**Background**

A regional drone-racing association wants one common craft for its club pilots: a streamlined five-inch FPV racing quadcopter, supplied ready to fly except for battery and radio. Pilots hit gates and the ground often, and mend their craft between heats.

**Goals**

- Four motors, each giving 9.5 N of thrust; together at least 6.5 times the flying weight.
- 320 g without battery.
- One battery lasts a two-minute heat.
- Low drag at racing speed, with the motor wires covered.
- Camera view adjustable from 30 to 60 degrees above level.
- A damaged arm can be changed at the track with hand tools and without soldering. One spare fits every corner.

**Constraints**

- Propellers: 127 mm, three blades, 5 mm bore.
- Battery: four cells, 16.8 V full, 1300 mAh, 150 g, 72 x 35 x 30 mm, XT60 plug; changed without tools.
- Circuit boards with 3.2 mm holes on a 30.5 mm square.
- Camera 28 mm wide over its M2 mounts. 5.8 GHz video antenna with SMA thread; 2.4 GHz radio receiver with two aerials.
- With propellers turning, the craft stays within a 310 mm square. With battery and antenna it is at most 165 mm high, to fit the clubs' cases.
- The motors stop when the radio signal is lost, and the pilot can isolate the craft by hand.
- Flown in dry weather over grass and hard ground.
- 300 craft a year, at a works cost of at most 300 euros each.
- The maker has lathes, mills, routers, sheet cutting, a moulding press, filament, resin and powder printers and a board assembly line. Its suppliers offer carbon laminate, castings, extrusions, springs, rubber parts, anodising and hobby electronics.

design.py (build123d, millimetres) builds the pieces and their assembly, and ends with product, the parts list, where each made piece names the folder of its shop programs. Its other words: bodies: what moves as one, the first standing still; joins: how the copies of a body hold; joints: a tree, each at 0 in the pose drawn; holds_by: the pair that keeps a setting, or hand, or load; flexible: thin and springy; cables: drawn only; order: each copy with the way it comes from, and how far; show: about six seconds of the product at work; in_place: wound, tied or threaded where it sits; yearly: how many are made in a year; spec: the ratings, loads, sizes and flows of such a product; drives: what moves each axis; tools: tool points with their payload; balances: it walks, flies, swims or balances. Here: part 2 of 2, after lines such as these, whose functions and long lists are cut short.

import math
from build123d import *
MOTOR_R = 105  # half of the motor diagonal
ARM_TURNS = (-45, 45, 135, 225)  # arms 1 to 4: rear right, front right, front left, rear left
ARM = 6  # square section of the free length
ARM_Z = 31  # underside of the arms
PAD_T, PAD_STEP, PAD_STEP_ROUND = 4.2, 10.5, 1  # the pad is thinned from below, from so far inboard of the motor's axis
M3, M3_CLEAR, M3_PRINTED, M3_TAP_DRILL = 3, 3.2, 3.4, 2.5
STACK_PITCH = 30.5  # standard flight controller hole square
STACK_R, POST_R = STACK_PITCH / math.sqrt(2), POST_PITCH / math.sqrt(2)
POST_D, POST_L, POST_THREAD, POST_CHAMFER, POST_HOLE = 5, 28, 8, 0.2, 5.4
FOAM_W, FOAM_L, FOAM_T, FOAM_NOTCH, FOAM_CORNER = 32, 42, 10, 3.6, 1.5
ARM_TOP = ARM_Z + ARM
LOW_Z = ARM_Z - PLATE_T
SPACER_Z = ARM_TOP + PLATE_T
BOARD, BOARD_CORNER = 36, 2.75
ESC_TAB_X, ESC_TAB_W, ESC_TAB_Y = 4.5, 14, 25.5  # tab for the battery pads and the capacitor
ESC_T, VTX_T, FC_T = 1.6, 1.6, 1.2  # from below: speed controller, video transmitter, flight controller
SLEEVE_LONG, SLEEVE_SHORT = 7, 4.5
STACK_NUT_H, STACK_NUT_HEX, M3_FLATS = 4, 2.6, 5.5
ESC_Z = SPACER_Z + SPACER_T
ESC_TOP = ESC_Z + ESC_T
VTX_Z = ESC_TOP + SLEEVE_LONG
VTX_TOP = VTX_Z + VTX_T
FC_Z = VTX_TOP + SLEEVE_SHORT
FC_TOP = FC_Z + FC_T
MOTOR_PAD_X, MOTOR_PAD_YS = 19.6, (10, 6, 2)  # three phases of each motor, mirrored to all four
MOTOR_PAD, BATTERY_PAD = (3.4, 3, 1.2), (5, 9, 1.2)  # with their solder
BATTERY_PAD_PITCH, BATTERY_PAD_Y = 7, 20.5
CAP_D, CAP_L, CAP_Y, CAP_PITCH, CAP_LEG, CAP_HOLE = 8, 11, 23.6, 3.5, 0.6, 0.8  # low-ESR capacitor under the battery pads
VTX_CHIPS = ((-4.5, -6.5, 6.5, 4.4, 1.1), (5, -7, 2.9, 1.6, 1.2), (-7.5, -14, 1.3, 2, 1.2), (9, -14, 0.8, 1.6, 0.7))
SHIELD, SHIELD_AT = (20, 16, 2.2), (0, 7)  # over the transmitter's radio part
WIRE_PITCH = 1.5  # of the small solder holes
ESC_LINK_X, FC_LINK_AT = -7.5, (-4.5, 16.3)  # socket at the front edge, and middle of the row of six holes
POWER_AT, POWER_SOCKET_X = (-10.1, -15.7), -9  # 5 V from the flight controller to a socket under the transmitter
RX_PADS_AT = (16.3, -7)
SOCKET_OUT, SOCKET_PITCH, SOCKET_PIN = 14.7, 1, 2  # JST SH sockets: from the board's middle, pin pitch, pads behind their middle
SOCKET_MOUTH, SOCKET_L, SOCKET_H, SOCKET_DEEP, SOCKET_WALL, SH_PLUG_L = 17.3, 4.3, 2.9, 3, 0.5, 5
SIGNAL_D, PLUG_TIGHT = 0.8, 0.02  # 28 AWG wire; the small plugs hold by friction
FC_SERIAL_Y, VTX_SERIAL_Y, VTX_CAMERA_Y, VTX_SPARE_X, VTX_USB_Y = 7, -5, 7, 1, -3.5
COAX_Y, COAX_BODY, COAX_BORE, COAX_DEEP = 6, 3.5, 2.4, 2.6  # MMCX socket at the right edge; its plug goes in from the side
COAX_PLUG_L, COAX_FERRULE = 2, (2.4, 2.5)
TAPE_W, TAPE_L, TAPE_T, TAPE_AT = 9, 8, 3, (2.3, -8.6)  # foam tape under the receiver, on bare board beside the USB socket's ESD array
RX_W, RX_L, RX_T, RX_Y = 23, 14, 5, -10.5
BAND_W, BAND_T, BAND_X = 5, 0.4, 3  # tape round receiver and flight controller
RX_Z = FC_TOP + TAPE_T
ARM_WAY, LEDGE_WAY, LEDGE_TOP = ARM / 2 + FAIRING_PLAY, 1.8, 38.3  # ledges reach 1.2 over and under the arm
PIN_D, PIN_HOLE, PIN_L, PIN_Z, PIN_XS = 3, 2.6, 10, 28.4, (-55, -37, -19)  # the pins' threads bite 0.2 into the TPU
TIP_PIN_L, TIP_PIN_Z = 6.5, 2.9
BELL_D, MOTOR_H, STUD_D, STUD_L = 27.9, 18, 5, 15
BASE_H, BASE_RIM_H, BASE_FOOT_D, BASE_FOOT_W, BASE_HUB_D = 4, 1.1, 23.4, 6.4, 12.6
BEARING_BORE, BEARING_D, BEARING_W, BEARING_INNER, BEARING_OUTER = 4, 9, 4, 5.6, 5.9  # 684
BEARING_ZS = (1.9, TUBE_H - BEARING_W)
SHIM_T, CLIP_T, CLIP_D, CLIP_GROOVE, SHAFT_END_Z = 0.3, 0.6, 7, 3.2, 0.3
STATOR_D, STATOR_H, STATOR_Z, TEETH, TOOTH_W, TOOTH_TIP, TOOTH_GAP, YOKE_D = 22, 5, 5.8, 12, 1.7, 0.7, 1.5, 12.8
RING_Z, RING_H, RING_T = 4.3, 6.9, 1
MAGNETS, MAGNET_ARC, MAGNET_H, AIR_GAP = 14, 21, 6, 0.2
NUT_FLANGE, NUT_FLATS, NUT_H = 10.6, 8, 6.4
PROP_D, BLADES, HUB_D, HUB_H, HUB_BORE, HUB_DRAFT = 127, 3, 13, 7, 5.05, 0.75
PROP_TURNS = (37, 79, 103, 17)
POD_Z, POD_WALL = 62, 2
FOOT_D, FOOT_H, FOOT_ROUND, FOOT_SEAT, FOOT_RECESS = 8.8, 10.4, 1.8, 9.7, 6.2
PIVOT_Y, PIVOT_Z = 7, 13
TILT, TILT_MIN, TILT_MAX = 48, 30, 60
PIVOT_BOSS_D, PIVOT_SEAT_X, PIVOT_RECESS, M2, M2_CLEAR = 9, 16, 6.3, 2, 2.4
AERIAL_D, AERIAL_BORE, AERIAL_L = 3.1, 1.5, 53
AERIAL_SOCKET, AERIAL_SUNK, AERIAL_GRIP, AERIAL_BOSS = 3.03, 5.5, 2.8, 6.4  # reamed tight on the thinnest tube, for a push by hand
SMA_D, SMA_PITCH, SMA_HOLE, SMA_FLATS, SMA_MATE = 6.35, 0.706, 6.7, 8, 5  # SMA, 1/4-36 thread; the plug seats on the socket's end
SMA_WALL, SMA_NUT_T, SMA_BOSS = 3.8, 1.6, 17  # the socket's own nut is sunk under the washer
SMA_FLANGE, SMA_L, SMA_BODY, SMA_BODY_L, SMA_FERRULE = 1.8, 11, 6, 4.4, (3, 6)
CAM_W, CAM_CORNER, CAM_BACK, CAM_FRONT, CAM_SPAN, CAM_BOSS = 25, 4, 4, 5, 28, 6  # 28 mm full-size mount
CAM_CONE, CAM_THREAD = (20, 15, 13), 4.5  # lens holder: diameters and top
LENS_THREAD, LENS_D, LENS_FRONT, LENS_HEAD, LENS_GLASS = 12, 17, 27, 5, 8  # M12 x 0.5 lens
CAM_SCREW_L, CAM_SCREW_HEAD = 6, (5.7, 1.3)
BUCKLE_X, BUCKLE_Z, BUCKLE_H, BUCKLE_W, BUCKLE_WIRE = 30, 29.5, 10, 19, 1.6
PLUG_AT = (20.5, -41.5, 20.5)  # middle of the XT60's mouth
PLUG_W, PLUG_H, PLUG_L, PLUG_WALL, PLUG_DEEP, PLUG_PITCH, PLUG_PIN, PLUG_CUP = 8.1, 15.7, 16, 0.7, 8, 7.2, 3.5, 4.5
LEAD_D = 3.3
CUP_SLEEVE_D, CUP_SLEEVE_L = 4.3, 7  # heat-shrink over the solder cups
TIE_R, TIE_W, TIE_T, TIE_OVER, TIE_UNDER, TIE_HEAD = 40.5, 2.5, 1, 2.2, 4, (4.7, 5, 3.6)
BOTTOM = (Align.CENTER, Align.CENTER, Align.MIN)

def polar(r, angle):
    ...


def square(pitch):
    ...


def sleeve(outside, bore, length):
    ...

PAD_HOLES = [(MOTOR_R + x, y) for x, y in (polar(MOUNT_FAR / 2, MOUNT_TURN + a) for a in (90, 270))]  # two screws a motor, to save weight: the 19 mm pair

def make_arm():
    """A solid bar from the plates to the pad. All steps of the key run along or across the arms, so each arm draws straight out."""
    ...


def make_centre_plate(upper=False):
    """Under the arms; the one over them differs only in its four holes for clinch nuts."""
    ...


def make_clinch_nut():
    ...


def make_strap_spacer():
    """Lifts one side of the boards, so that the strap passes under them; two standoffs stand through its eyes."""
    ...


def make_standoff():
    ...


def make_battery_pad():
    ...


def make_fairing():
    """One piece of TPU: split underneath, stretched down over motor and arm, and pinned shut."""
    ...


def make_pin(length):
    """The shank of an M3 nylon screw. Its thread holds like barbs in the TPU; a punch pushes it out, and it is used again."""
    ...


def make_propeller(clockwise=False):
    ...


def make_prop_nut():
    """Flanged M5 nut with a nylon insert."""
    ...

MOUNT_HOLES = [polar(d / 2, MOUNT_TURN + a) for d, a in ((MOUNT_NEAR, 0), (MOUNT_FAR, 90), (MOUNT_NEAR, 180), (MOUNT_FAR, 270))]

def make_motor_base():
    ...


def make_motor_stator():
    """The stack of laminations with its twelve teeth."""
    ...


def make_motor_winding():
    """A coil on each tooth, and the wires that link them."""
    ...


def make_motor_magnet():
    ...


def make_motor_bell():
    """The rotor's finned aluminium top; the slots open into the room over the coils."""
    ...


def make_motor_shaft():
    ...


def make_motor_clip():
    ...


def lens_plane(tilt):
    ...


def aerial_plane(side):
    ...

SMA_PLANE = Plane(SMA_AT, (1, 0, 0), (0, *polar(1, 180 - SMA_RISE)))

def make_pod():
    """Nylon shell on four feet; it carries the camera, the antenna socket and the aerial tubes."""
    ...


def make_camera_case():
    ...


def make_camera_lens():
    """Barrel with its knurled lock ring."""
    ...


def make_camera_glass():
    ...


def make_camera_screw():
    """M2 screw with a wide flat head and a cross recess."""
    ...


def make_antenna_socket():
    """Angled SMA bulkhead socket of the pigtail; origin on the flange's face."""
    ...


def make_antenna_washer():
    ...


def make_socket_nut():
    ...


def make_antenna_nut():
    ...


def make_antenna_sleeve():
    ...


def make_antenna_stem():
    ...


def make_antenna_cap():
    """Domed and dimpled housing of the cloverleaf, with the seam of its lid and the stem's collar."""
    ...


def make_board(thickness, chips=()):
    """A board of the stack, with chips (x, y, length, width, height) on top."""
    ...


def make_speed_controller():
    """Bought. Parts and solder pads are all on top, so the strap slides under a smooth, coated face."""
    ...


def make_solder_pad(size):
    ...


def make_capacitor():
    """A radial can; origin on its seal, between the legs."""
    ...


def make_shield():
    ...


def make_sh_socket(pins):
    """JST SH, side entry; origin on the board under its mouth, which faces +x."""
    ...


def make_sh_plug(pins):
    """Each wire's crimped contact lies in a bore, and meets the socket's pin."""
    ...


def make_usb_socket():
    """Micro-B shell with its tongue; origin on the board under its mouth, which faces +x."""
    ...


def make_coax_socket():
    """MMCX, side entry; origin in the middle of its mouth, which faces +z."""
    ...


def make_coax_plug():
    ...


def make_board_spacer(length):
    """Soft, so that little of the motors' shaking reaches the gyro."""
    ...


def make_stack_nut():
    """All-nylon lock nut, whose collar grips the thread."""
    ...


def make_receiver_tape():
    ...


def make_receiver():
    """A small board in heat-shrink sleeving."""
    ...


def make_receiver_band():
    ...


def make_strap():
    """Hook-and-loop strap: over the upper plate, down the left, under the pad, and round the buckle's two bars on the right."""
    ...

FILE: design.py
def make_buckle():
    with BuildPart() as buckle:
        with BuildSketch(Plane.YZ, mode=Mode.PRIVATE) as ring:
            RectangleRounded(BUCKLE_W, BUCKLE_H, 1.3)
        with BuildSketch(Plane.XZ):
            with Locations((0, BUCKLE_H / 2)):
                Circle(BUCKLE_WIRE / 2)
        sweep(path=ring.sketch.wire())
    return buckle.part


def make_plug():
    """XT60 housing; origin in the middle of its mouth, the leads leave toward +z."""
    with BuildPart() as plug:
        with BuildSketch() as face:
            Rectangle(PLUG_W, PLUG_H)
            chamfer(face.vertices().group_by(Axis.Y)[-1], 2.6)
        extrude(amount=PLUG_L)
        with BuildSketch():
            add(face.sketch)
            offset(amount=-PLUG_WALL)
        extrude(amount=PLUG_DEEP, mode=Mode.SUBTRACT)
        with GridLocations(0, PLUG_PITCH, 1, 2):
            Hole(PLUG_PIN / 2)
        with Locations(*((s * PLUG_W / 2, -1, PLUG_L - 3.5) for s in (1, -1))):
            Box(0.8, PLUG_H - 5, 4.5, mode=Mode.SUBTRACT)  # finger grips
    return plug.part


def make_plug_pin():
    with BuildPart() as pin:
        with Locations((0, 0, 1)):
            Cylinder(PLUG_PIN / 2, PLUG_L + PLUG_CUP - 1, align=BOTTOM)
            Cylinder(PLUG_PIN / 4, PLUG_DEEP, mode=Mode.SUBTRACT)
            for a in (45, 135):
                Box(PLUG_W, 0.5, PLUG_DEEP, rotation=(0, 0, a), mode=Mode.SUBTRACT)
    return pin.part


def make_cable_tie():
    """Round the arm, the motor wires on it and the red battery lead under it; origin on the arm's underside."""
    with BuildPart() as tie:
        with BuildSketch(Plane.YZ) as loop:
            with Locations((0, (ARM + TIE_OVER - TIE_UNDER) / 2)):
                RectangleRounded(ARM + 2 * TIE_T, ARM + TIE_OVER + TIE_UNDER + 2 * TIE_T, 1 + TIE_T)
                RectangleRounded(ARM, ARM + TIE_OVER + TIE_UNDER, 1, mode=Mode.SUBTRACT)
        extrude(amount=TIE_W / 2, both=True)
        with Locations((0, 0, ARM + TIE_OVER + TIE_T / 2)):
            Box(*TIE_HEAD, align=BOTTOM)
        fillet(tie.edges().group_by(Axis.Z)[-1], 0.5)
    return tie.part


def make_button_screw(length):
    """ISO 7380 M3."""
    with BuildPart() as screw:
        with BuildSketch(Plane.XZ):
            with BuildLine():
                Polyline((1.3, 1.65), (0, 1.65), (0, -length), (M3 / 2 - 0.35, -length), (M3 / 2, 0.35 - length), (M3 / 2, 0), (2.85, 0), (2.85, 0.3))
                RadiusArc((1.3, 1.65), (2.85, 0.3), 3)
            make_face()
        revolve(axis=Axis.Z)
        with BuildSketch(Plane.XY.offset(1.65)):
            RegularPolygon(1, 6, major_radius=False)
        extrude(amount=-1.1, mode=Mode.SUBTRACT)
    return screw.part


# ---------------------------------------------------------------- places

ARMS = [Rot(0, 0, turn) for turn in ARM_TURNS]
FEET = [arm * Pos(MOTOR_R, 0, 0) for arm in ARMS]
MOTORS = [foot * Pos(0, 0, ARM_TOP) for foot in FEET]
PROPS = [Pos(*polar(MOTOR_R, a), ARM_TOP + MOTOR_H) * Rot(0, 0, b) for a, b in zip(ARM_TURNS, PROP_TURNS)]
POD = Pos(0, 0, POD_Z)
CAMERA = POD * lens_plane(TILT).location
SMA = POD * SMA_PLANE.location
ANTENNA = SMA * Pos(0, 0, SMA_L - SMA_WALL - SMA_MATE)
PLUG = Pos(PLUG_AT) * Rot(-90, 0, 0)
FROM_BELOW = Rot(180, 0, 0)
BATTERY_PAD_XS = {side: ESC_TAB_X - side * BATTERY_PAD_PITCH / 2 for side in (-1, 1)}  # plus, minus
LINK_SOCKET = Pos(ESC_LINK_X, SOCKET_MOUTH, ESC_TOP) * Rot(0, 0, 90)
POWER_SOCKET = Pos(POWER_SOCKET_X, -SOCKET_MOUTH, VTX_Z) * Rot(0, 0, -90) * FROM_BELOW
SERIAL_SOCKET = Pos(SOCKET_MOUTH, VTX_SERIAL_Y, VTX_TOP)
CAMERA_SOCKET = Pos(-SOCKET_MOUTH, VTX_CAMERA_Y, VTX_TOP) * Rot(0, 0, 180)
COAX = Pos(BOARD / 2, COAX_Y, VTX_TOP + COAX_BODY / 2) * Rot(0, 90, 0)
OUTER_SCREW_L, STACK_SCREW_L, MOTOR_SCREW_L, POD_SCREW_L = 14, 35, 8, 10  # they engage 5, the whole clinch nut, 3.8 and 4.8

if __name__ == "__main__":
    arm, clinch_nut, spacer, standoff, fairing = make_arm(), make_clinch_nut(), make_strap_spacer(), make_standoff(), make_fairing()
    wing_pin, tip_pin, stack_nut, prop_nut = make_pin(PIN_L), make_pin(TIP_PIN_L), make_stack_nut(), make_prop_nut()
    long_sleeve, short_sleeve = make_board_spacer(SLEEVE_LONG), make_board_spacer(SLEEVE_SHORT)
    motor_pad, battery_pad, signal_socket, signal_plug = make_solder_pad(MOTOR_PAD), make_solder_pad(BATTERY_PAD), make_sh_socket(3), make_sh_plug(3)
    outer_screw, stack_screw, motor_screw, pod_screw = map(make_button_screw, (OUTER_SCREW_L, STACK_SCREW_L, MOTOR_SCREW_L, POD_SCREW_L))
    base, stator, winding, bell, magnet = make_motor_base(), make_motor_stator(), make_motor_winding(), make_motor_bell(), make_motor_magnet()
    ring, shaft, clip, shim = sleeve(BELL_D, BELL_D - 2 * RING_T, RING_H), make_motor_shaft(), make_motor_clip(), sleeve(BEARING_INNER, BEARING_BORE, SHIM_T)
    outer_ring, inner_ring = sleeve(BEARING_D, BEARING_OUTER, BEARING_W), sleeve(BEARING_INNER, BEARING_BORE, BEARING_W)
    prop_cw, prop_ccw, camera_screw, plug_pin = make_propeller(clockwise=True), make_propeller(), make_camera_screw(), make_plug_pin()
    aerial_tube, cup_sleeve = sleeve(AERIAL_D, AERIAL_BORE, AERIAL_L), sleeve(CUP_SLEEVE_D, PLUG_PIN, CUP_SLEEVE_L)
    assembly = Compound(children=[
        Pos(0, 0, LOW_Z) * make_centre_plate(),  # Centre plate-1
        Pos(0, 0, ARM_TOP) * make_centre_plate(upper=True),  # Upper centre plate-1
        *[a * Pos(STACK_R, 0, SPACER_Z) * clinch_nut for a in ARMS],  # Clinch nut
        *[a * Pos(0, 0, ARM_Z) * arm for a in ARMS],  # Arm
        *[Pos(0, 0, SPACER_Z) * Rot(0, 0, a) * spacer for a in (0, 180)],  # Strap spacer
        *[a * Pos(POST_R, 0, SPACER_Z) * standoff for a in ARMS],  # Standoff
        *[a * Pos(POST_R, 0, LOW_Z) * FROM_BELOW * outer_screw for a in ARMS],  # Outer screw
        *[a * Pos(STACK_R, 0, LOW_Z) * FROM_BELOW * stack_screw for a in ARMS],  # Stack screw
        Pos(0, 0, LOW_Z - FOAM_T) * make_battery_pad(),  # Battery pad-1
        Pos(0, 0, 0) * make_strap(),  # Strap-1
        Pos(BUCKLE_X, 0, BUCKLE_Z) * make_buckle(),  # Strap buckle-1
        Pos(0, 0, ESC_Z) * make_speed_controller(),  # Speed controller board-1
        *[Pos(sx * MOTOR_PAD_X, sy * y, ESC_TOP) * motor_pad for sx, sy in square(2) for y in MOTOR_PAD_YS],  # Phase terminal
        *[Pos(x, BATTERY_PAD_Y, ESC_TOP) * battery_pad for x in BATTERY_PAD_XS.values()],  # Supply terminal
        LINK_SOCKET * make_sh_socket(6),  # Link socket-1
        LINK_SOCKET * make_sh_plug(6),  # Link plug-1
        Pos(ESC_TAB_X, CAP_Y, ESC_Z) * make_capacitor(),  # Capacitor-1
        *[Pos(x, y, ESC_TOP) * long_sleeve for x, y in square(STACK_PITCH)],  # Long board spacer
        Pos(0, 0, VTX_Z) * make_board(VTX_T, VTX_CHIPS),  # Video transmitter board-1
        Pos(*SHIELD_AT, VTX_TOP) * make_shield(),  # Transmitter shield-1
        Pos(-BOARD / 2, VTX_USB_Y, VTX_TOP) * Rot(0, 0, 180) * make_usb_socket(),  # USB socket-1
        Pos(VTX_SPARE_X, -SOCKET_MOUTH, VTX_TOP) * Rot(0, 0, -90) * make_sh_socket(4),  # Service socket-1
        POWER_SOCKET * make_sh_socket(2),  # Power socket-1
        POWER_SOCKET * make_sh_plug(2),  # Power plug-1
        *[place * signal_socket for place in (SERIAL_SOCKET, CAMERA_SOCKET)],  # Signal socket
        *[place * signal_plug for place in (SERIAL_SOCKET, CAMERA_SOCKET)],  # Signal plug
        COAX * make_coax_socket(),  # Coax socket-1
        COAX * make_coax_plug(),  # Coax plug-1
        *[Pos(x, y, VTX_TOP) * short_sleeve for x, y in square(STACK_PITCH)],  # Short board spacer
        Pos(0, 0, FC_Z) * make_board(FC_T),  # Flight controller board-1
        *[Pos(x, y, FC_TOP) * Rot(0, 0, 30) * stack_nut for x, y in square(STACK_PITCH)],  # Stack nut
        Pos(*TAPE_AT, FC_TOP) * make_receiver_tape(),  # Receiver tape-1
        Pos(0, RX_Y, RX_Z) * make_receiver(),  # Receiver-1
        Pos(BAND_X, 0, FC_Z) * make_receiver_band(),  # Receiver band-1
        PLUG * make_plug(),  # Battery plug-1
        *[PLUG * Pos(0, s * PLUG_PITCH / 2, 0) * plug_pin for s in (-1, 1)],  # Battery plug pin
        *[PLUG * Pos(0, s * PLUG_PITCH / 2, PLUG_L) * cup_sleeve for s in (-1, 1)],  # Cup sleeve
        ARMS[1] * Pos(TIE_R, 0, ARM_Z) * make_cable_tie(),  # Cable tie-1
        *[m * base for m in MOTORS],  # Motor base
        *[m * stator for m in MOTORS],  # Motor stator
        *[m * winding for m in MOTORS],  # Motor winding
        *[m * Pos(0, 0, z) * outer_ring for m in MOTORS for z in BEARING_ZS],  # Motor bearing outer ring
        *[m * Pos(0, 0, z) * inner_ring for m in MOTORS for z in BEARING_ZS],  # Motor bearing inner ring
        *[m * shaft for m in MOTORS],  # Motor shaft
        *[m * Pos(0, 0, BEARING_ZS[0] - SHIM_T) * shim for m in MOTORS],  # Motor shim
        *[m * Pos(0, 0, BEARING_ZS[0] - SHIM_T - CLIP_T) * clip for m in MOTORS],  # Motor clip
        *[m * bell for m in MOTORS],  # Motor bell
        *[m * Pos(0, 0, RING_Z) * ring for m in MOTORS],  # Motor rotor ring
        *[m * Rot(0, 0, k * 360 / MAGNETS) * magnet for m in MOTORS for k in range(MAGNETS)],  # Motor magnet
        *[a * Pos(x, y, ARM_TOP - PAD_T) * FROM_BELOW * motor_screw for a in ARMS for x, y in PAD_HOLES],  # Motor screw
        *[f * fairing for f in FEET],  # Fairing
        *[f * Pos(x, 0, PIN_Z) * Rot(90, 0, 0) * wing_pin for f in FEET for x in PIN_XS],  # Wing pin
        *[f * Pos(0, 0, TIP_PIN_Z) * Rot(90, 0, 0) * tip_pin for f in FEET],  # Tip pin
        *[p * prop_cw for p in PROPS[0::2]],  # Propeller CW
        *[p * prop_ccw for p in PROPS[1::2]],  # Propeller CCW
        *[p * Pos(0, 0, HUB_H) * prop_nut for p in PROPS],  # Propeller nut
        POD * make_pod(),  # Pod-1
        *[a * Pos(POST_R, 0, POD_Z + FOOT_SEAT) * pod_screw for a in ARMS],  # Pod screw
        CAMERA * make_camera_case(),  # Camera case-1
        CAMERA * make_camera_lens(),  # Camera lens-1
        CAMERA * make_camera_glass(),  # Camera glass-1
        *[POD * Pos(s * PIVOT_SEAT_X, PIVOT_Y, PIVOT_Z) * Rot(0, s * 90, 0) * camera_screw for s in (1, -1)],  # Camera screw
        SMA * Pos(0, 0, -SMA_WALL) * make_antenna_socket(),  # Antenna socket-1
        SMA * Pos(0, 0, -SMA_NUT_T) * make_socket_nut(),  # Socket nut-1
        SMA * make_antenna_washer(),  # Antenna washer-1
        ANTENNA * make_antenna_nut(),  # Antenna nut-1
        ANTENNA * make_antenna_sleeve(),  # Antenna sleeve-1
        ANTENNA * make_antenna_stem(),  # Antenna stem-1
        ANTENNA * make_antenna_cap(),  # Antenna cap-1
        *[POD * aerial_plane(s).offset(-AERIAL_SUNK).location * aerial_tube for s in (1, -1)],  # Aerial tube
    ])


# ---------------------------------------------------------------- product

def copies(name, count=4, first=1):
    return [f"{name}-{k}" for k in range(first, first + count)]


def at(place, x=0.0, y=0.0, z=0.0):
    return [round(v, 2) for v in (place * Pos(x, y, z)).position]


def way(place, z=1):
    return [round(v, 4) for v in Plane(place).z_dir * z]


def thread(male, d, pitch, start, end):
    return {"male": male, "d": d, "pitch": pitch, "from": list(start), "to": list(end)}


def wire(d, finish, points, last="frame"):
    """A cable through the points; at each it heads from the one before toward the one after."""
    points = [Vector(p) for p in points]
    steps = [(b - a).normalized() for a, b in zip(points, points[1:])]
    ways = [(a + b).normalized() for a, b in zip(steps[:1] + steps, steps + steps[-1:])]
    bodies = ["frame"] * (len(points) - 1) + [last]
    return {"d": d, "finish": finish, "through": [[body, [round(v, 2) for v in p], [round(v, 3) for v in w]] for body, p, w in zip(bodies, points, ways)]}


def row(middle, count, k):
    return middle + (k - (count - 1) / 2) * WIRE_PITCH


def motor_wire(arm, phase):
    """From the coils over the fairing's ledges, down on to the arm, round the outside of the standoff, to a pad on the speed controller's wing."""
    sx, sy = (math.copysign(1, v) for v in polar(1, ARM_TURNS[arm]))
    lane, lie, ride = -sx * sy * (phase - 1) * 1.75, ARM_TOP + 1, LEDGE_TOP + 1
    along = [at(ARMS[arm], r, lane, z) for r, z in ((MOTOR_R - 7.3, ARM_TOP + 3.7), (MOTOR_R - 9.8, ARM_TOP + 1.9), (MOTOR_R - 13, ARM_TOP + 1.9), (MOTOR_R - 17, ride), (70, ride), (46.5, ride), (TIE_R, lie))]
    round_post = [(24.6 + 1.7 * phase, 20.5 - 0.3 * phase, ESC_TOP - 0.5), (23.8 + 1.3 * phase, MOTOR_PAD_YS[phase] + 5, ESC_TOP + 1.3 + 0.3 * phase),
                  (MOTOR_PAD_X + MOTOR_PAD[0] / 2, MOTOR_PAD_YS[phase] + 0.5, ESC_TOP + MOTOR_PAD[2])]
    return wire(1.6, "black rubber", along + [(sx * x, sy * y, z) for x, y, z in round_post])


def from_plug(socket, pins, k):
    """From the socket's pin k through the plug, to a point straight behind it."""
    return [at(socket, out - SOCKET_DEEP, ((pins - 1) / 2 - k) * SOCKET_PITCH, SOCKET_H / 2) for out in (0, SH_PLUG_L, SH_PLUG_L + 1.2)]


def link_wire(k, finish):
    start, high = from_plug(LINK_SOCKET, 6, k), row(FC_LINK_AT[0], 6, k)
    return wire(SIGNAL_D, finish, [*start, ((2 * start[0][0] + high) / 3, 23, VTX_Z - 2.6), (high, 21, VTX_TOP + 0.2), (high, FC_LINK_AT[1] + 0.9, FC_Z - 1.8), (high, FC_LINK_AT[1], FC_Z)])


def power_wire(k, finish):
    x, y, end = POWER_AT[0], row(POWER_AT[1], 2, k), from_plug(POWER_SOCKET, 2, 1 - k)[::-1]
    return wire(SIGNAL_D, finish, [(x, y, FC_Z), (x + 0.5 - k, 0.4 * k - 18.2, FC_Z - 1 - 0.2 * k), (end[0][0] - 0.5, -22.6, VTX_TOP + 1.1), (end[0][0], -22.8, VTX_Z), *end])


def serial_wire(k, finish):
    a, b = FC_SERIAL_Y + k - 1, VTX_SERIAL_Y + k - 1
    return wire(SIGNAL_D, finish, [(SOCKET_OUT - SOCKET_PIN, a, FC_TOP + 0.4), (BOARD / 2, a, FC_TOP + 1.4), (21.5, a - 0.6, FC_TOP + 0.8), (24, (a + b) / 2, FC_Z), (23, b + 1.4, VTX_TOP + 2),
                              *from_plug(SERIAL_SOCKET, 3, 2 - k)[::-1]])


def receiver_wire(k, finish):
    x, y = RX_PADS_AT[0], row(RX_PADS_AT[1], 3, k)
    return wire(SIGNAL_D, finish, [(x, y, FC_TOP), (x + 1, y, RX_Z + 0.6), (x - 0.5, y - 0.5, RX_Z + 2.7), (RX_W / 2, y - 1, RX_Z + RX_T / 2)])


def camera_wire(k, finish):
    y = VTX_CAMERA_Y + k - 1
    return wire(SIGNAL_D, finish, [*from_plug(CAMERA_SOCKET, 3, k), (-23, y - 1.8, VTX_TOP + 3.6), (-22.5, y - 7, FC_TOP + 3), (-18, y - 10, RX_Z + 6.5), (-11, y - 9, RX_Z + 8.5),
                              at(CAMERA, 4.3 - k, 0, -CAM_BACK - 3), at(CAMERA, 3 - k, 0, -CAM_BACK)], last="camera")


def aerial_wire(side):
    tube = POD * aerial_plane(side).location
    return wire(SIGNAL_D, "grey plastic", [(side * 2, RX_Y, RX_Z + RX_T), (side * 2, RX_Y - 0.5, RX_Z + RX_T + 2.5), *(at(tube, 0, 0, z) for z in (-AERIAL_SUNK - 5, -AERIAL_SUNK, 0, AERIAL_L - AERIAL_SUNK - 2))])


def battery_lead(side, finish, points):
    """14 AWG, from its pad in a wide loop under the front right arm, and back through the strap to its solder cup."""
    cup = [at(PLUG, 0, side * PLUG_PITCH / 2, PLUG_L + z) for z in (CUP_SLEEVE_L + 0.5, PLUG_CUP)]
    pad = [(BATTERY_PAD_XS[side], y, ESC_TOP + BATTERY_PAD[2] + LEAD_D / 2) for y in (BATTERY_PAD_Y, ESC_TAB_Y - 1)]
    return wire(LEAD_D, finish, [*pad, *points, *cup])


def rotor(k):
    """All that turns with motor k."""
    return [*(f"Motor {part}-{k}" for part in ("shaft", "shim", "clip", "bell", "rotor ring")), *copies("Motor bearing inner ring", 2, 2 * k - 1), *copies("Motor magnet", MAGNETS, MAGNETS * (k - 1) + 1)]


def motor(k):
    return [*(f"Motor {part}-{k}" for part in ("base", "stator", "winding")), *copies("Motor bearing outer ring", 2, 2 * k - 1), *rotor(k)]


MOTOR = "brushless outrunner motor 2205, 2300 KV, 16.8 V 27 A, M5 shaft"
CAMERA_UNIT = "FPV camera 5 V 0.4 W, 28 mm mount, M12 lens"
ANTENNA_UNIT = "5.8 GHz circular polarised antenna, SMA"
PLUG_UNIT = "XT60 plug, 60 A"
ESC_UNIT = "four-in-one brushless speed controller 7.4 to 25.2 V, 4 x 30 A, 40 A for 10 s, with surge clamp and heat cut-back, single-sided, 30.5 mm holes"
VTX_UNIT = "stacking 5.8 GHz video transmitter 5 V 2 W, 25 or 200 mW, MMCX, 30.5 mm holes"
PIGTAIL_UNIT = "angled SMA bulkhead socket on a coaxial pigtail with MMCX plug"
STRAP_UNIT = "hook-and-loop battery strap 16 x 220 with steel buckle"
PROPELLERS = ["Propeller CW-1", "Propeller CCW-1", "Propeller CW-2", "Propeller CCW-2"]
CAMERA_PARTS = ["Camera case-1", "Camera lens-1", "Camera glass-1"]
ESC_PARTS = ["Speed controller board-1", *copies("Phase terminal", 12), *copies("Supply terminal", 2), "Link socket-1"]
VTX_PARTS = ["Video transmitter board-1", "Transmitter shield-1", "USB socket-1", "Service socket-1", "Power socket-1", *copies("Signal socket", 2), "Coax socket-1"]
UP, DOWN = [0, 0, 1], [0, 0, -1]


def spin(turns, seconds, **more):
    return {"move": {f"rotor {k}": 360 * turns * (-1) ** k for k in (1, 2, 3, 4)}, "seconds": seconds, **more}


product = {
    "name": "FPV racing quadcopter",
    "yearly": 300,
    "pieces": {
        "Arm": {"folder": "arm", "material": "aluminium 7075-T6", "finish": "#1b1b1b anodised aluminium"},
        "Centre plate": {"folder": "centre_plate", "material": "aluminium 7075-T6", "finish": "#1b1b1b anodised aluminium"},
        "Upper centre plate": {"folder": "upper_centre_plate", "material": "aluminium 7075-T6", "finish": "#1b1b1b anodised aluminium"},
        "Clinch nut": {"bought": "CLINCH M3"},
        "Strap spacer": {"folder": "strap_spacer", "material": "PA12", "finish": "#dcdcd6 plastic"},
        "Long board spacer": {"folder": "long_board_spacer", "material": "TPU", "finish": "#c9c9c0 plastic"},
        "Short board spacer": {"folder": "short_board_spacer", "material": "TPU", "finish": "#c9c9c0 plastic"},
        "Standoff": {"folder": "standoff", "material": "aluminium 6061-T6", "finish": "#25b5cc anodised aluminium",
                     "threads": [thread(False, M3, 0.5, (0, 0, 0), (0, 0, POST_THREAD)), thread(False, M3, 0.5, (0, 0, POST_L), (0, 0, POST_L - POST_THREAD))]},
        "Fairing": {"folder": "fairing", "material": "TPU", "finish": "#58fa08 plastic"},
        "Pod": {"folder": "pod", "material": "PA12", "finish": "#e9e9e4 plastic"},
        "Propeller CW": {"bought": "three-blade propeller 5 x 4, clockwise, 5 mm bore", "material": "PC", "finish": "#bb2484 plastic", "grams": 4},
        "Propeller CCW": {"bought": "three-blade propeller 5 x 4, anticlockwise, 5 mm bore", "material": "PC", "finish": "#bb2484 plastic", "grams": 4},
        "Battery pad": {"folder": "battery_pad", "material": "foam", "finish": "#3a362e foam"},
        "Receiver tape": {"bought": f"double-sided foam mounting pad {TAPE_W} x {TAPE_L} x {TAPE_T}", "material": "foam", "finish": "#202020 foam", "grams": 0.05},
        "Aerial tube": {"folder": "aerial_tube", "material": "PA6", "finish": "#c4f542 plastic"},
        "Antenna washer": {"folder": "antenna_washer", "material": "silicone", "finish": "#ee2a14 rubber"},
        "Speed controller board": {"bought": ESC_UNIT, "material": "FR4", "finish": "#161616 plastic", "grams": 8},
        "Phase terminal": {"bought": ESC_UNIT, "material": "copper", "finish": "chrome", "grams": 0.07},
        "Supply terminal": {"bought": ESC_UNIT, "material": "copper", "finish": "chrome", "grams": 0.3},
        "Link socket": {"bought": ESC_UNIT, "material": "PA6", "finish": "#e6dcc0 plastic", "grams": 0.1},
        "Capacitor": {"bought": "low-ESR polymer capacitor 470 uF 25 V, 8 x 11, radial", "material": "aluminium", "finish": "#1c1c1c paint", "grams": 0.9},
        "Video transmitter board": {"bought": VTX_UNIT, "material": "FR4", "finish": "#161616 plastic", "grams": 4.6},
        "Transmitter shield": {"bought": VTX_UNIT, "material": "nickel silver", "finish": "nickel", "grams": 0.7},
        "USB socket": {"bought": VTX_UNIT, "material": "steel", "finish": "stainless steel", "grams": 0.2},
        "Service socket": {"bought": VTX_UNIT, "material": "PA6", "finish": "#d2b98c plastic", "grams": 0.08},
        "Power socket": {"bought": VTX_UNIT, "material": "PA6", "finish": "#e6dcc0 plastic", "grams": 0.05},
        "Signal socket": {"bought": VTX_UNIT, "material": "PA6", "finish": "#e6dcc0 plastic", "grams": 0.06},
        "Coax socket": {"bought": VTX_UNIT, "material": "brass", "finish": "gold", "grams": 0.3},
        "Link plug": {"bought": "JST SH plug, 6 contacts", "material": "PA6", "finish": "white plastic", "grams": 0.06},
        "Power plug": {"bought": "JST SH plug, 2 contacts", "material": "PA6", "finish": "white plastic", "grams": 0.03},
        "Signal plug": {"bought": "JST SH plug, 3 contacts", "material": "PA6", "finish": "white plastic", "grams": 0.04},
        "Coax plug": {"bought": PIGTAIL_UNIT, "material": "brass", "finish": "gold", "grams": 0.3},
        "Flight controller board": {"folder": "flight_controller_board", "material": "FR4", "finish": "#161616 plastic"},
        "Outer screw": {"bought": f"ISO7380 M3x{OUTER_SCREW_L} with thread lock patch"},
        "Stack screw": {"bought": f"ISO7380 M3x{STACK_SCREW_L} with thread lock patch"},
        "Motor screw": {"bought": f"ISO7380 M3x{MOTOR_SCREW_L} with thread lock patch"},
        "Pod screw": {"bought": f"ISO7380 M3x{POD_SCREW_L} with thread lock patch", "finish": "stainless steel"},
        # The camera's screws lock by friction alone and go in dry: adhesives crack its ABS case
        "Camera screw": {"bought": "wafer head screw M2 x 6, cross recess, with nylon patch to DIN 267-28", "material": "steel", "finish": "blackened steel", "grams": 0.3, "threads": [thread(True, M2, 0.4, (0, 0, 0), (0, 0, -CAM_SCREW_L))]},
        "Stack nut": {"bought": "all-nylon lock nut M3", "material": "PA6", "finish": "#d5d5cc plastic", "grams": 0.1, "threads": [thread(False, M3, 0.5, (0, 0, 0), (0, 0, STACK_NUT_H))]},
        "Propeller nut": {"bought": "flanged lock nut M5 with nylon insert", "material": "steel", "finish": "blackened steel", "grams": 1.5, "threads": [thread(False, STUD_D, 0.8, (0, 0, 0), (0, 0, NUT_H))]},
        "Wing pin": {"bought": "nylon screw M3, cut to 10", "material": "PA6", "finish": "black plastic", "grams": 0.08, "threads": [thread(True, PIN_D, -0.5, (0, 0, PIN_L / 2), (0, 0, -PIN_L / 2))]},
        "Tip pin": {"bought": "nylon screw M3, cut to 6.5", "material": "PA6", "finish": "black plastic", "grams": 0.05, "threads": [thread(True, PIN_D, -0.5, (0, 0, TIP_PIN_L / 2), (0, 0, -TIP_PIN_L / 2))]},
        "Motor base": {"bought": MOTOR, "material": "aluminium 7075", "finish": "aluminium", "grams": 3.6, "threads": [thread(False, M3, 0.5, (x, y, 0), (x, y, BASE_H)) for x, y in MOUNT_HOLES]},
        "Motor stator": {"bought": MOTOR, "material": "silicon steel", "finish": "#55605a paint", "grams": 6},
        "Motor winding": {"bought": MOTOR, "material": "copper", "finish": "copper", "grams": 4.6},
        "Motor bearing outer ring": {"bought": MOTOR, "material": "steel", "finish": "steel", "grams": 0.7},
        "Motor bearing inner ring": {"bought": MOTOR, "material": "steel", "finish": "steel", "grams": 0.3},
        "Motor shaft": {"bought": MOTOR, "material": "steel", "finish": "stainless steel", "grams": 3.4, "threads": [thread(True, STUD_D, 0.8, (0, 0, MOTOR_H + STUD_L), (0, 0, MOTOR_H + HUB_H - 2))]},
        "Motor shim": {"bought": MOTOR, "material": "brass", "finish": "brass", "grams": 0.03},
        "Motor clip": {"bought": MOTOR, "material": "spring steel", "finish": "blackened steel", "grams": 0.1},
        "Motor bell": {"bought": MOTOR, "material": "aluminium 7075", "finish": "aluminium", "grams": 3},
        "Motor rotor ring": {"bought": MOTOR, "material": "steel", "finish": "#1c1c1c paint", "grams": 4.2},
        "Motor magnet": {"bought": MOTOR, "material": "neodymium", "finish": "nickel", "grams": 0.28},
        "Camera case": {"bought": CAMERA_UNIT, "material": "ABS", "finish": "black plastic", "grams": 8,
                        "threads": [thread(False, M2, 0.4, (s * CAM_SPAN / 2, 0, 0), (s * (CAM_SPAN / 2 - CAM_THREAD), 0, 0)) for s in (1, -1)]
                        + [thread(False, LENS_THREAD, 0.5, (0, 0, CAM_CONE[2]), (0, 0, CAM_FRONT))]},

        "Camera lens": {"bought": CAMERA_UNIT, "material": "aluminium", "finish": "#202224 paint", "grams": 3.5,
                        "threads": [thread(True, LENS_THREAD, 0.5, (0, 0, CAM_FRONT + 2), (0, 0, LENS_FRONT - LENS_HEAD - 1))]},
        "Camera glass": {"bought": CAMERA_UNIT, "material": "glass", "finish": "#2b1d2e plastic", "grams": 0.5},  # a dark, coated lens
        "Antenna socket": {"bought": PIGTAIL_UNIT, "material": "brass", "finish": "gold", "grams": 3, "threads": [thread(True, SMA_D, SMA_PITCH, (0, 0, SMA_L), (0, 0, 1))]},
        "Socket nut": {"bought": "SMA panel nut 1/4-36, 8 across flats", "material": "brass", "finish": "gold", "grams": 0.3, "threads": [thread(False, SMA_D, SMA_PITCH, (0, 0, 0), (0, 0, SMA_NUT_T))]},
        "Antenna nut": {"bought": ANTENNA_UNIT, "material": "brass", "finish": "gold", "grams": 2, "threads": [thread(False, SMA_D, SMA_PITCH, (0, 0, 0), (0, 0, SMA_MATE))]},
        "Antenna sleeve": {"bought": ANTENNA_UNIT, "material": "PVC", "finish": "black plastic", "grams": 0.6},
        "Antenna stem": {"bought": ANTENNA_UNIT, "material": "copper", "finish": "#ee2f1c plastic", "grams": 2.8},
        "Antenna cap": {"bought": ANTENNA_UNIT, "material": "ABS", "finish": "black plastic", "grams": 5},
        "Receiver": {"bought": "2.4 GHz radio receiver 5 V 0.3 W, sleeved", "material": "FR4", "finish": "black plastic", "grams": 3},
        "Receiver band": {"bought": "insulating tape 5 mm", "material": "PVC", "finish": "black plastic", "grams": 0.2, "flexible": True},
        "Strap": {"bought": STRAP_UNIT, "material": "fabric", "finish": "#1a1a1a fabric", "grams": 3},
        "Strap buckle": {"bought": STRAP_UNIT, "material": "steel", "finish": "chrome", "grams": 0.9},
        "Battery plug": {"bought": PLUG_UNIT, "material": "PA6", "finish": "#222222 plastic", "grams": 1.5},
        "Battery plug pin": {"bought": PLUG_UNIT, "material": "brass", "finish": "gold", "grams": 1},
        "Cup sleeve": {"bought": "heat-shrink tube 4.8 x 7", "material": "polyolefin", "finish": "black rubber", "grams": 0.05, "flexible": True},
        "Cable tie": {"bought": "cable tie 2.5 x 100, nylon, 80 N", "material": "pa66", "finish": "black plastic", "grams": 0.3, "flexible": True},
    },
    "bodies": {"frame": ["Centre plate-1"], "camera": CAMERA_PARTS + copies("Camera screw", 2), **{f"rotor {k}": [*rotor(k), PROPELLERS[k - 1], f"Propeller nut-{k}"] for k in (1, 2, 3, 4)}},
    "joins": [
        ["Battery pad-1", "Centre plate-1", "glue"], ["Receiver tape-1", "Flight controller board-1", "glue"], ["Receiver-1", "Receiver tape-1", "glue"],
        ["Receiver band-1", "Receiver-1", "glue"], ["Cable tie-1", "Arm-2", "tie"],
        ["Camera glass-1", "Camera lens-1", "glue"],
        *([f"Motor shaft-{k}", f"Motor bell-{k}", "press"] for k in (1, 2, 3, 4)),
        *([f"Cup sleeve-{k}", f"Battery plug pin-{k}", "press"] for k in (1, 2)),  # shrunk on
        *([nut, "Upper centre plate-1", "press"] for nut in copies("Clinch nut")),
        ["Capacitor-1", "Speed controller board-1", "solder"],
        *([f"{name} plug-{k}", f"{name} socket-{k}", "press"] for name, k in (("Link", 1), ("Power", 1), ("Signal", 1), ("Signal", 2), ("Coax", 1))),
        *([tube, "Pod-1", "press"] for tube in copies("Aerial tube", 2)),
        *([pin, f"Fairing-{k}", "press"] for k in (1, 2, 3, 4) for pin in (*copies("Wing pin", 3, 3 * k - 2), f"Tip pin-{k}")),  # their threads bite
    ],
    "joints": [
        *({"name": f"rotor {k}", "type": "hinge", "on": "frame", "moves": f"rotor {k}", "at": at(MOTORS[k - 1], z=STATOR_Z), "axis": UP} for k in (1, 2, 3, 4)),
        {"name": "camera tilt", "type": "hinge", "on": "frame", "moves": "camera", "at": at(CAMERA), "axis": [1, 0, 0], "range": [TILT_MIN - TILT, TILT_MAX - TILT], "holds_by": ["Camera case-1", "Pod-1"]},
    ],
    # 4.15 mN m/A: 15 A steady, 27 A peak; 25,000 rpm under load
    "drives": [{"joint": f"rotor {k}", "by": [f"Motor stator-{k}", f"Motor rotor ring-{k}"], "rated": 0.06, "peak": 0.11, "speed": 150000, "brake": False} for k in (1, 2, 3, 4)],
    "tools": [{"on": "Battery pad-1", "at": [0, 0, LOW_Z - FOAM_T], "payload_kg": 0.15}],  # the battery, strapped on for each flight
    "balances": True,
    # Rails
    #   14.8 V (16.8 V full), 4 x 27 A peak: battery -> XT60 -> two 14 AWG leads -> speed controller (4 x 30 A, 25.2 V) -> link wires -> flight controller
    #     Plug and leads bear the steady 60 A; 108 A flows for a second or two, as on all such racers: it would empty the battery in 43 s
    #   5 V, 2 A: step-down on the flight controller -> transmitter (power wires), camera (camera wires)
    #   4V5 (4.6 V), 0.2 A: from the 5 V, or on the bench from USB, through a Schottky diode each -> receiver (receiver wires), buzzer socket
    #   3.3 V: a regulator on the 4V5 rail, for the flight controller's processor and the gyro
    # Motors 1 to 4: three 20 AWG wires each, from three half bridges of the speed controller; back EMF is their only sensor, and the bridges brake them
    # Throttle 1 to 4: link wires; radio: receiver wires and two aerials; transmitter's channel: serial wires; video: camera wires, then the coaxial pigtail
    # No stop button: the radio's arming switch and its failsafe cut the motors, and the XT60 isolates the craft
    # As on all such racers, the battery and the motors have no fuse; the flight controller watches the battery's voltage
    # The tie grips the red battery lead, which draws taut before the black one does
    # All plugs are keyed or round, and go in from the side of the finished stack; the serial plug on the flight controller isn't drawn
    "cables": [
        *(motor_wire(arm, phase) for arm in range(4) for phase in range(3)),
        battery_lead(-1, "#e8301c rubber", [(9.5, 30, 41.5), (14, 37, 35), (22, 40, 30), (27.5, 35.5, 29.5), (29, 29, 29), (25.5, 20, 27.5), (22, 8, 26.5)]),
        battery_lead(1, "black rubber", [(3, 30.5, 41), (9, 34, 33.5), (17, 34, 28), (22, 27, 25.5), (22, 17, 22.5), (23.5, 6.5, 21.5), (22, -7, 21.5), (20.5, -15, 17.5)]),
        *(link_wire(k, f"{colour} plastic") for k, colour in enumerate(("orange", "blue", "green", "yellow", "black", "red"))),
        *(power_wire(k, f"{colour} plastic") for k, colour in enumerate(("red", "black"))),
        *(serial_wire(k, f"{colour} plastic") for k, colour in enumerate(("black", "red", "white"))),
        *(receiver_wire(k, f"{colour} plastic") for k, colour in enumerate(("red", "black", "white"))),
        *(camera_wire(k, f"{colour} plastic") for k, colour in enumerate(("red", "black", "white"))),
        *(aerial_wire(side) for side in (1, -1)),
        wire(1.8, "#d9a58c plastic", [*(at(COAX, z=COAX_PLUG_L + COAX_FERRULE[1] + out) for out in (0, 1.5)), (28.5, 2.5, 51.5), (29, -4.5, 51), (25.5, -10.5, 59.5), (16.5, -9.5, 65), (13, -10, 71.5),
                                       at(SMA, SMA_FERRULE[1] + 2, -0.6, -SMA_WALL - SMA_FLANGE - SMA_BODY_L / 2), at(SMA, SMA_FERRULE[1], 0, -SMA_WALL - SMA_FLANGE - SMA_BODY_L / 2)]),
    ],
    "order": [
        # The frame is laid up upside down on a fixture's four pins, which stand in the outer holes until the stack screws are tight
        {"put": ["Upper centre plate-1"]},
        {"put": copies("Clinch nut"), "from": UP, "travel": 10},
        *({"put": [f"Arm-{k}"], "from": DOWN, "travel": 15} for k in (1, 2, 3, 4)),
        {"put": ["Centre plate-1"], "from": DOWN, "travel": 15},
        {"put": copies("Stack screw"), "from": DOWN, "travel": 35},
        {"put": copies("Strap spacer", 2), "from": UP, "travel": 30},
        {"put": ["Battery pad-1"], "from": DOWN, "travel": 15},
        {"put": ["Strap-1", "Strap buckle-1"], "in_place": "threaded"},
        *({"put": motor(k), "from": UP, "travel": 20} for k in (1, 2, 3, 4)),
        {"put": copies("Motor screw", 8), "from": DOWN, "travel": 15},
        # Capacitor and battery leads are soldered on the bench, the motor wires while the speed controller still lies open
        {"group": "speed controller", "steps": [{"put": ESC_PARTS}, {"put": ["Capacitor-1"], "from": DOWN, "travel": 10}]},
        {"put": ["@speed controller"], "from": UP, "travel": 30},
        {"put": copies("Long board spacer"), "from": UP, "travel": 30},
        {"put": VTX_PARTS, "from": UP, "travel": 25},
        {"put": copies("Short board spacer"), "from": UP, "travel": 20},
        {"put": ["Flight controller board-1"], "from": UP, "travel": 20},
        {"put": copies("Stack nut"), "from": UP, "travel": 15},
        {"put": copies("Standoff"), "from": UP, "travel": 25},
        {"put": copies("Outer screw"), "from": DOWN, "travel": 25},
        {"group": "plug", "steps": [{"put": ["Battery plug-1", *copies("Battery plug pin", 2)]}, {"put": copies("Cup sleeve", 2), "from": way(PLUG), "travel": 10}]},
        {"put": ["@plug"], "from": [0, -1, 0], "travel": 20},  # the leads' free ends are fed through the strap and soldered into its cups; it hangs on them
        {"put": ["Link plug-1"], "from": [0, 1, 0], "travel": 6},
        {"put": ["Power plug-1"], "from": [0, -1, 0], "travel": 6},
        {"put": ["Signal plug-1"], "from": [1, 0, 0], "travel": 6},
        {"put": ["Cable tie-1"], "in_place": "tied"},
        {"put": ["Receiver tape-1"], "from": UP, "travel": 15},
        {"put": ["Receiver-1"], "from": UP, "travel": 15},
        {"put": ["Receiver band-1"], "in_place": "wound"},
        {"group": "pod", "steps": [
            {"put": ["Pod-1"]},
            {"put": ["Antenna socket-1"], "path": [way(SMA, -SMA_L - 1), [0, 0, -25]]},
            {"put": ["Socket nut-1"], "from": way(SMA), "travel": 15},
            {"put": ["Antenna washer-1"], "from": way(SMA), "travel": 15},
            {"put": ["Antenna nut-1", "Antenna sleeve-1", "Antenna stem-1", "Antenna cap-1"], "from": way(SMA), "travel": 15},
            {"put": CAMERA_PARTS, "path": [[0, -3, -9], [0, -5, -9], [0, 0, -25]]},
            *({"put": [f"Camera screw-{k}"], "from": [s, 0, 0], "travel": 15} for k, s in ((1, 1), (2, -1))),
            *({"put": [f"Aerial tube-{k}"], "from": way(aerial_plane(s).location), "travel": 15} for k, s in ((1, 1), (2, -1))),
        ]},
        {"put": ["@pod"], "from": UP, "travel": 30},
        {"put": copies("Pod screw"), "from": UP, "travel": 20},
        {"put": ["Signal plug-2"], "from": [-1, 0, 0], "travel": 6},
        {"put": ["Coax plug-1"], "from": way(COAX), "travel": 6},
        *({"put": [f"Fairing-{k}"], "in_place": "opened"} for k in (1, 2, 3, 4)),  # spread at the slit and stretched down over motor and arm
        *({"put": [*copies("Wing pin", 3, 3 * k - 2), f"Tip pin-{k}"], "from": at(ARMS[k - 1], y=1), "travel": 15} for k in (1, 2, 3, 4)),  # cut to length beforehand, and pushed in flush
        {"put": PROPELLERS, "from": UP, "travel": 20},
        {"put": copies("Propeller nut"), "from": UP, "travel": 15},
    ],
    "show": [{"move": {"camera tilt": TILT_MIN - TILT}, "seconds": 0.8}, {"move": {"camera tilt": TILT_MAX - TILT}, "seconds": 0.8}, {"move": {"camera tilt": 0}, "seconds": 0.4},
             spin(1, 1.2), spin(9, 3, steady=True)],
    "spec": {
        "grams": 320,
        "volts": 16.8,
        "mates": [["Speed controller board-1", "holes 30.5"], ["Flight controller board-1", "holes 30.5"], ["Video transmitter board-1", "holes 30.5"]],
        "loads": [{"on": f"Motor base-{k}", "newtons": 9.5, "way": UP, "at": at(MOTORS[k - 1])} for k in (1, 2, 3, 4)],  # full thrust
    },
}
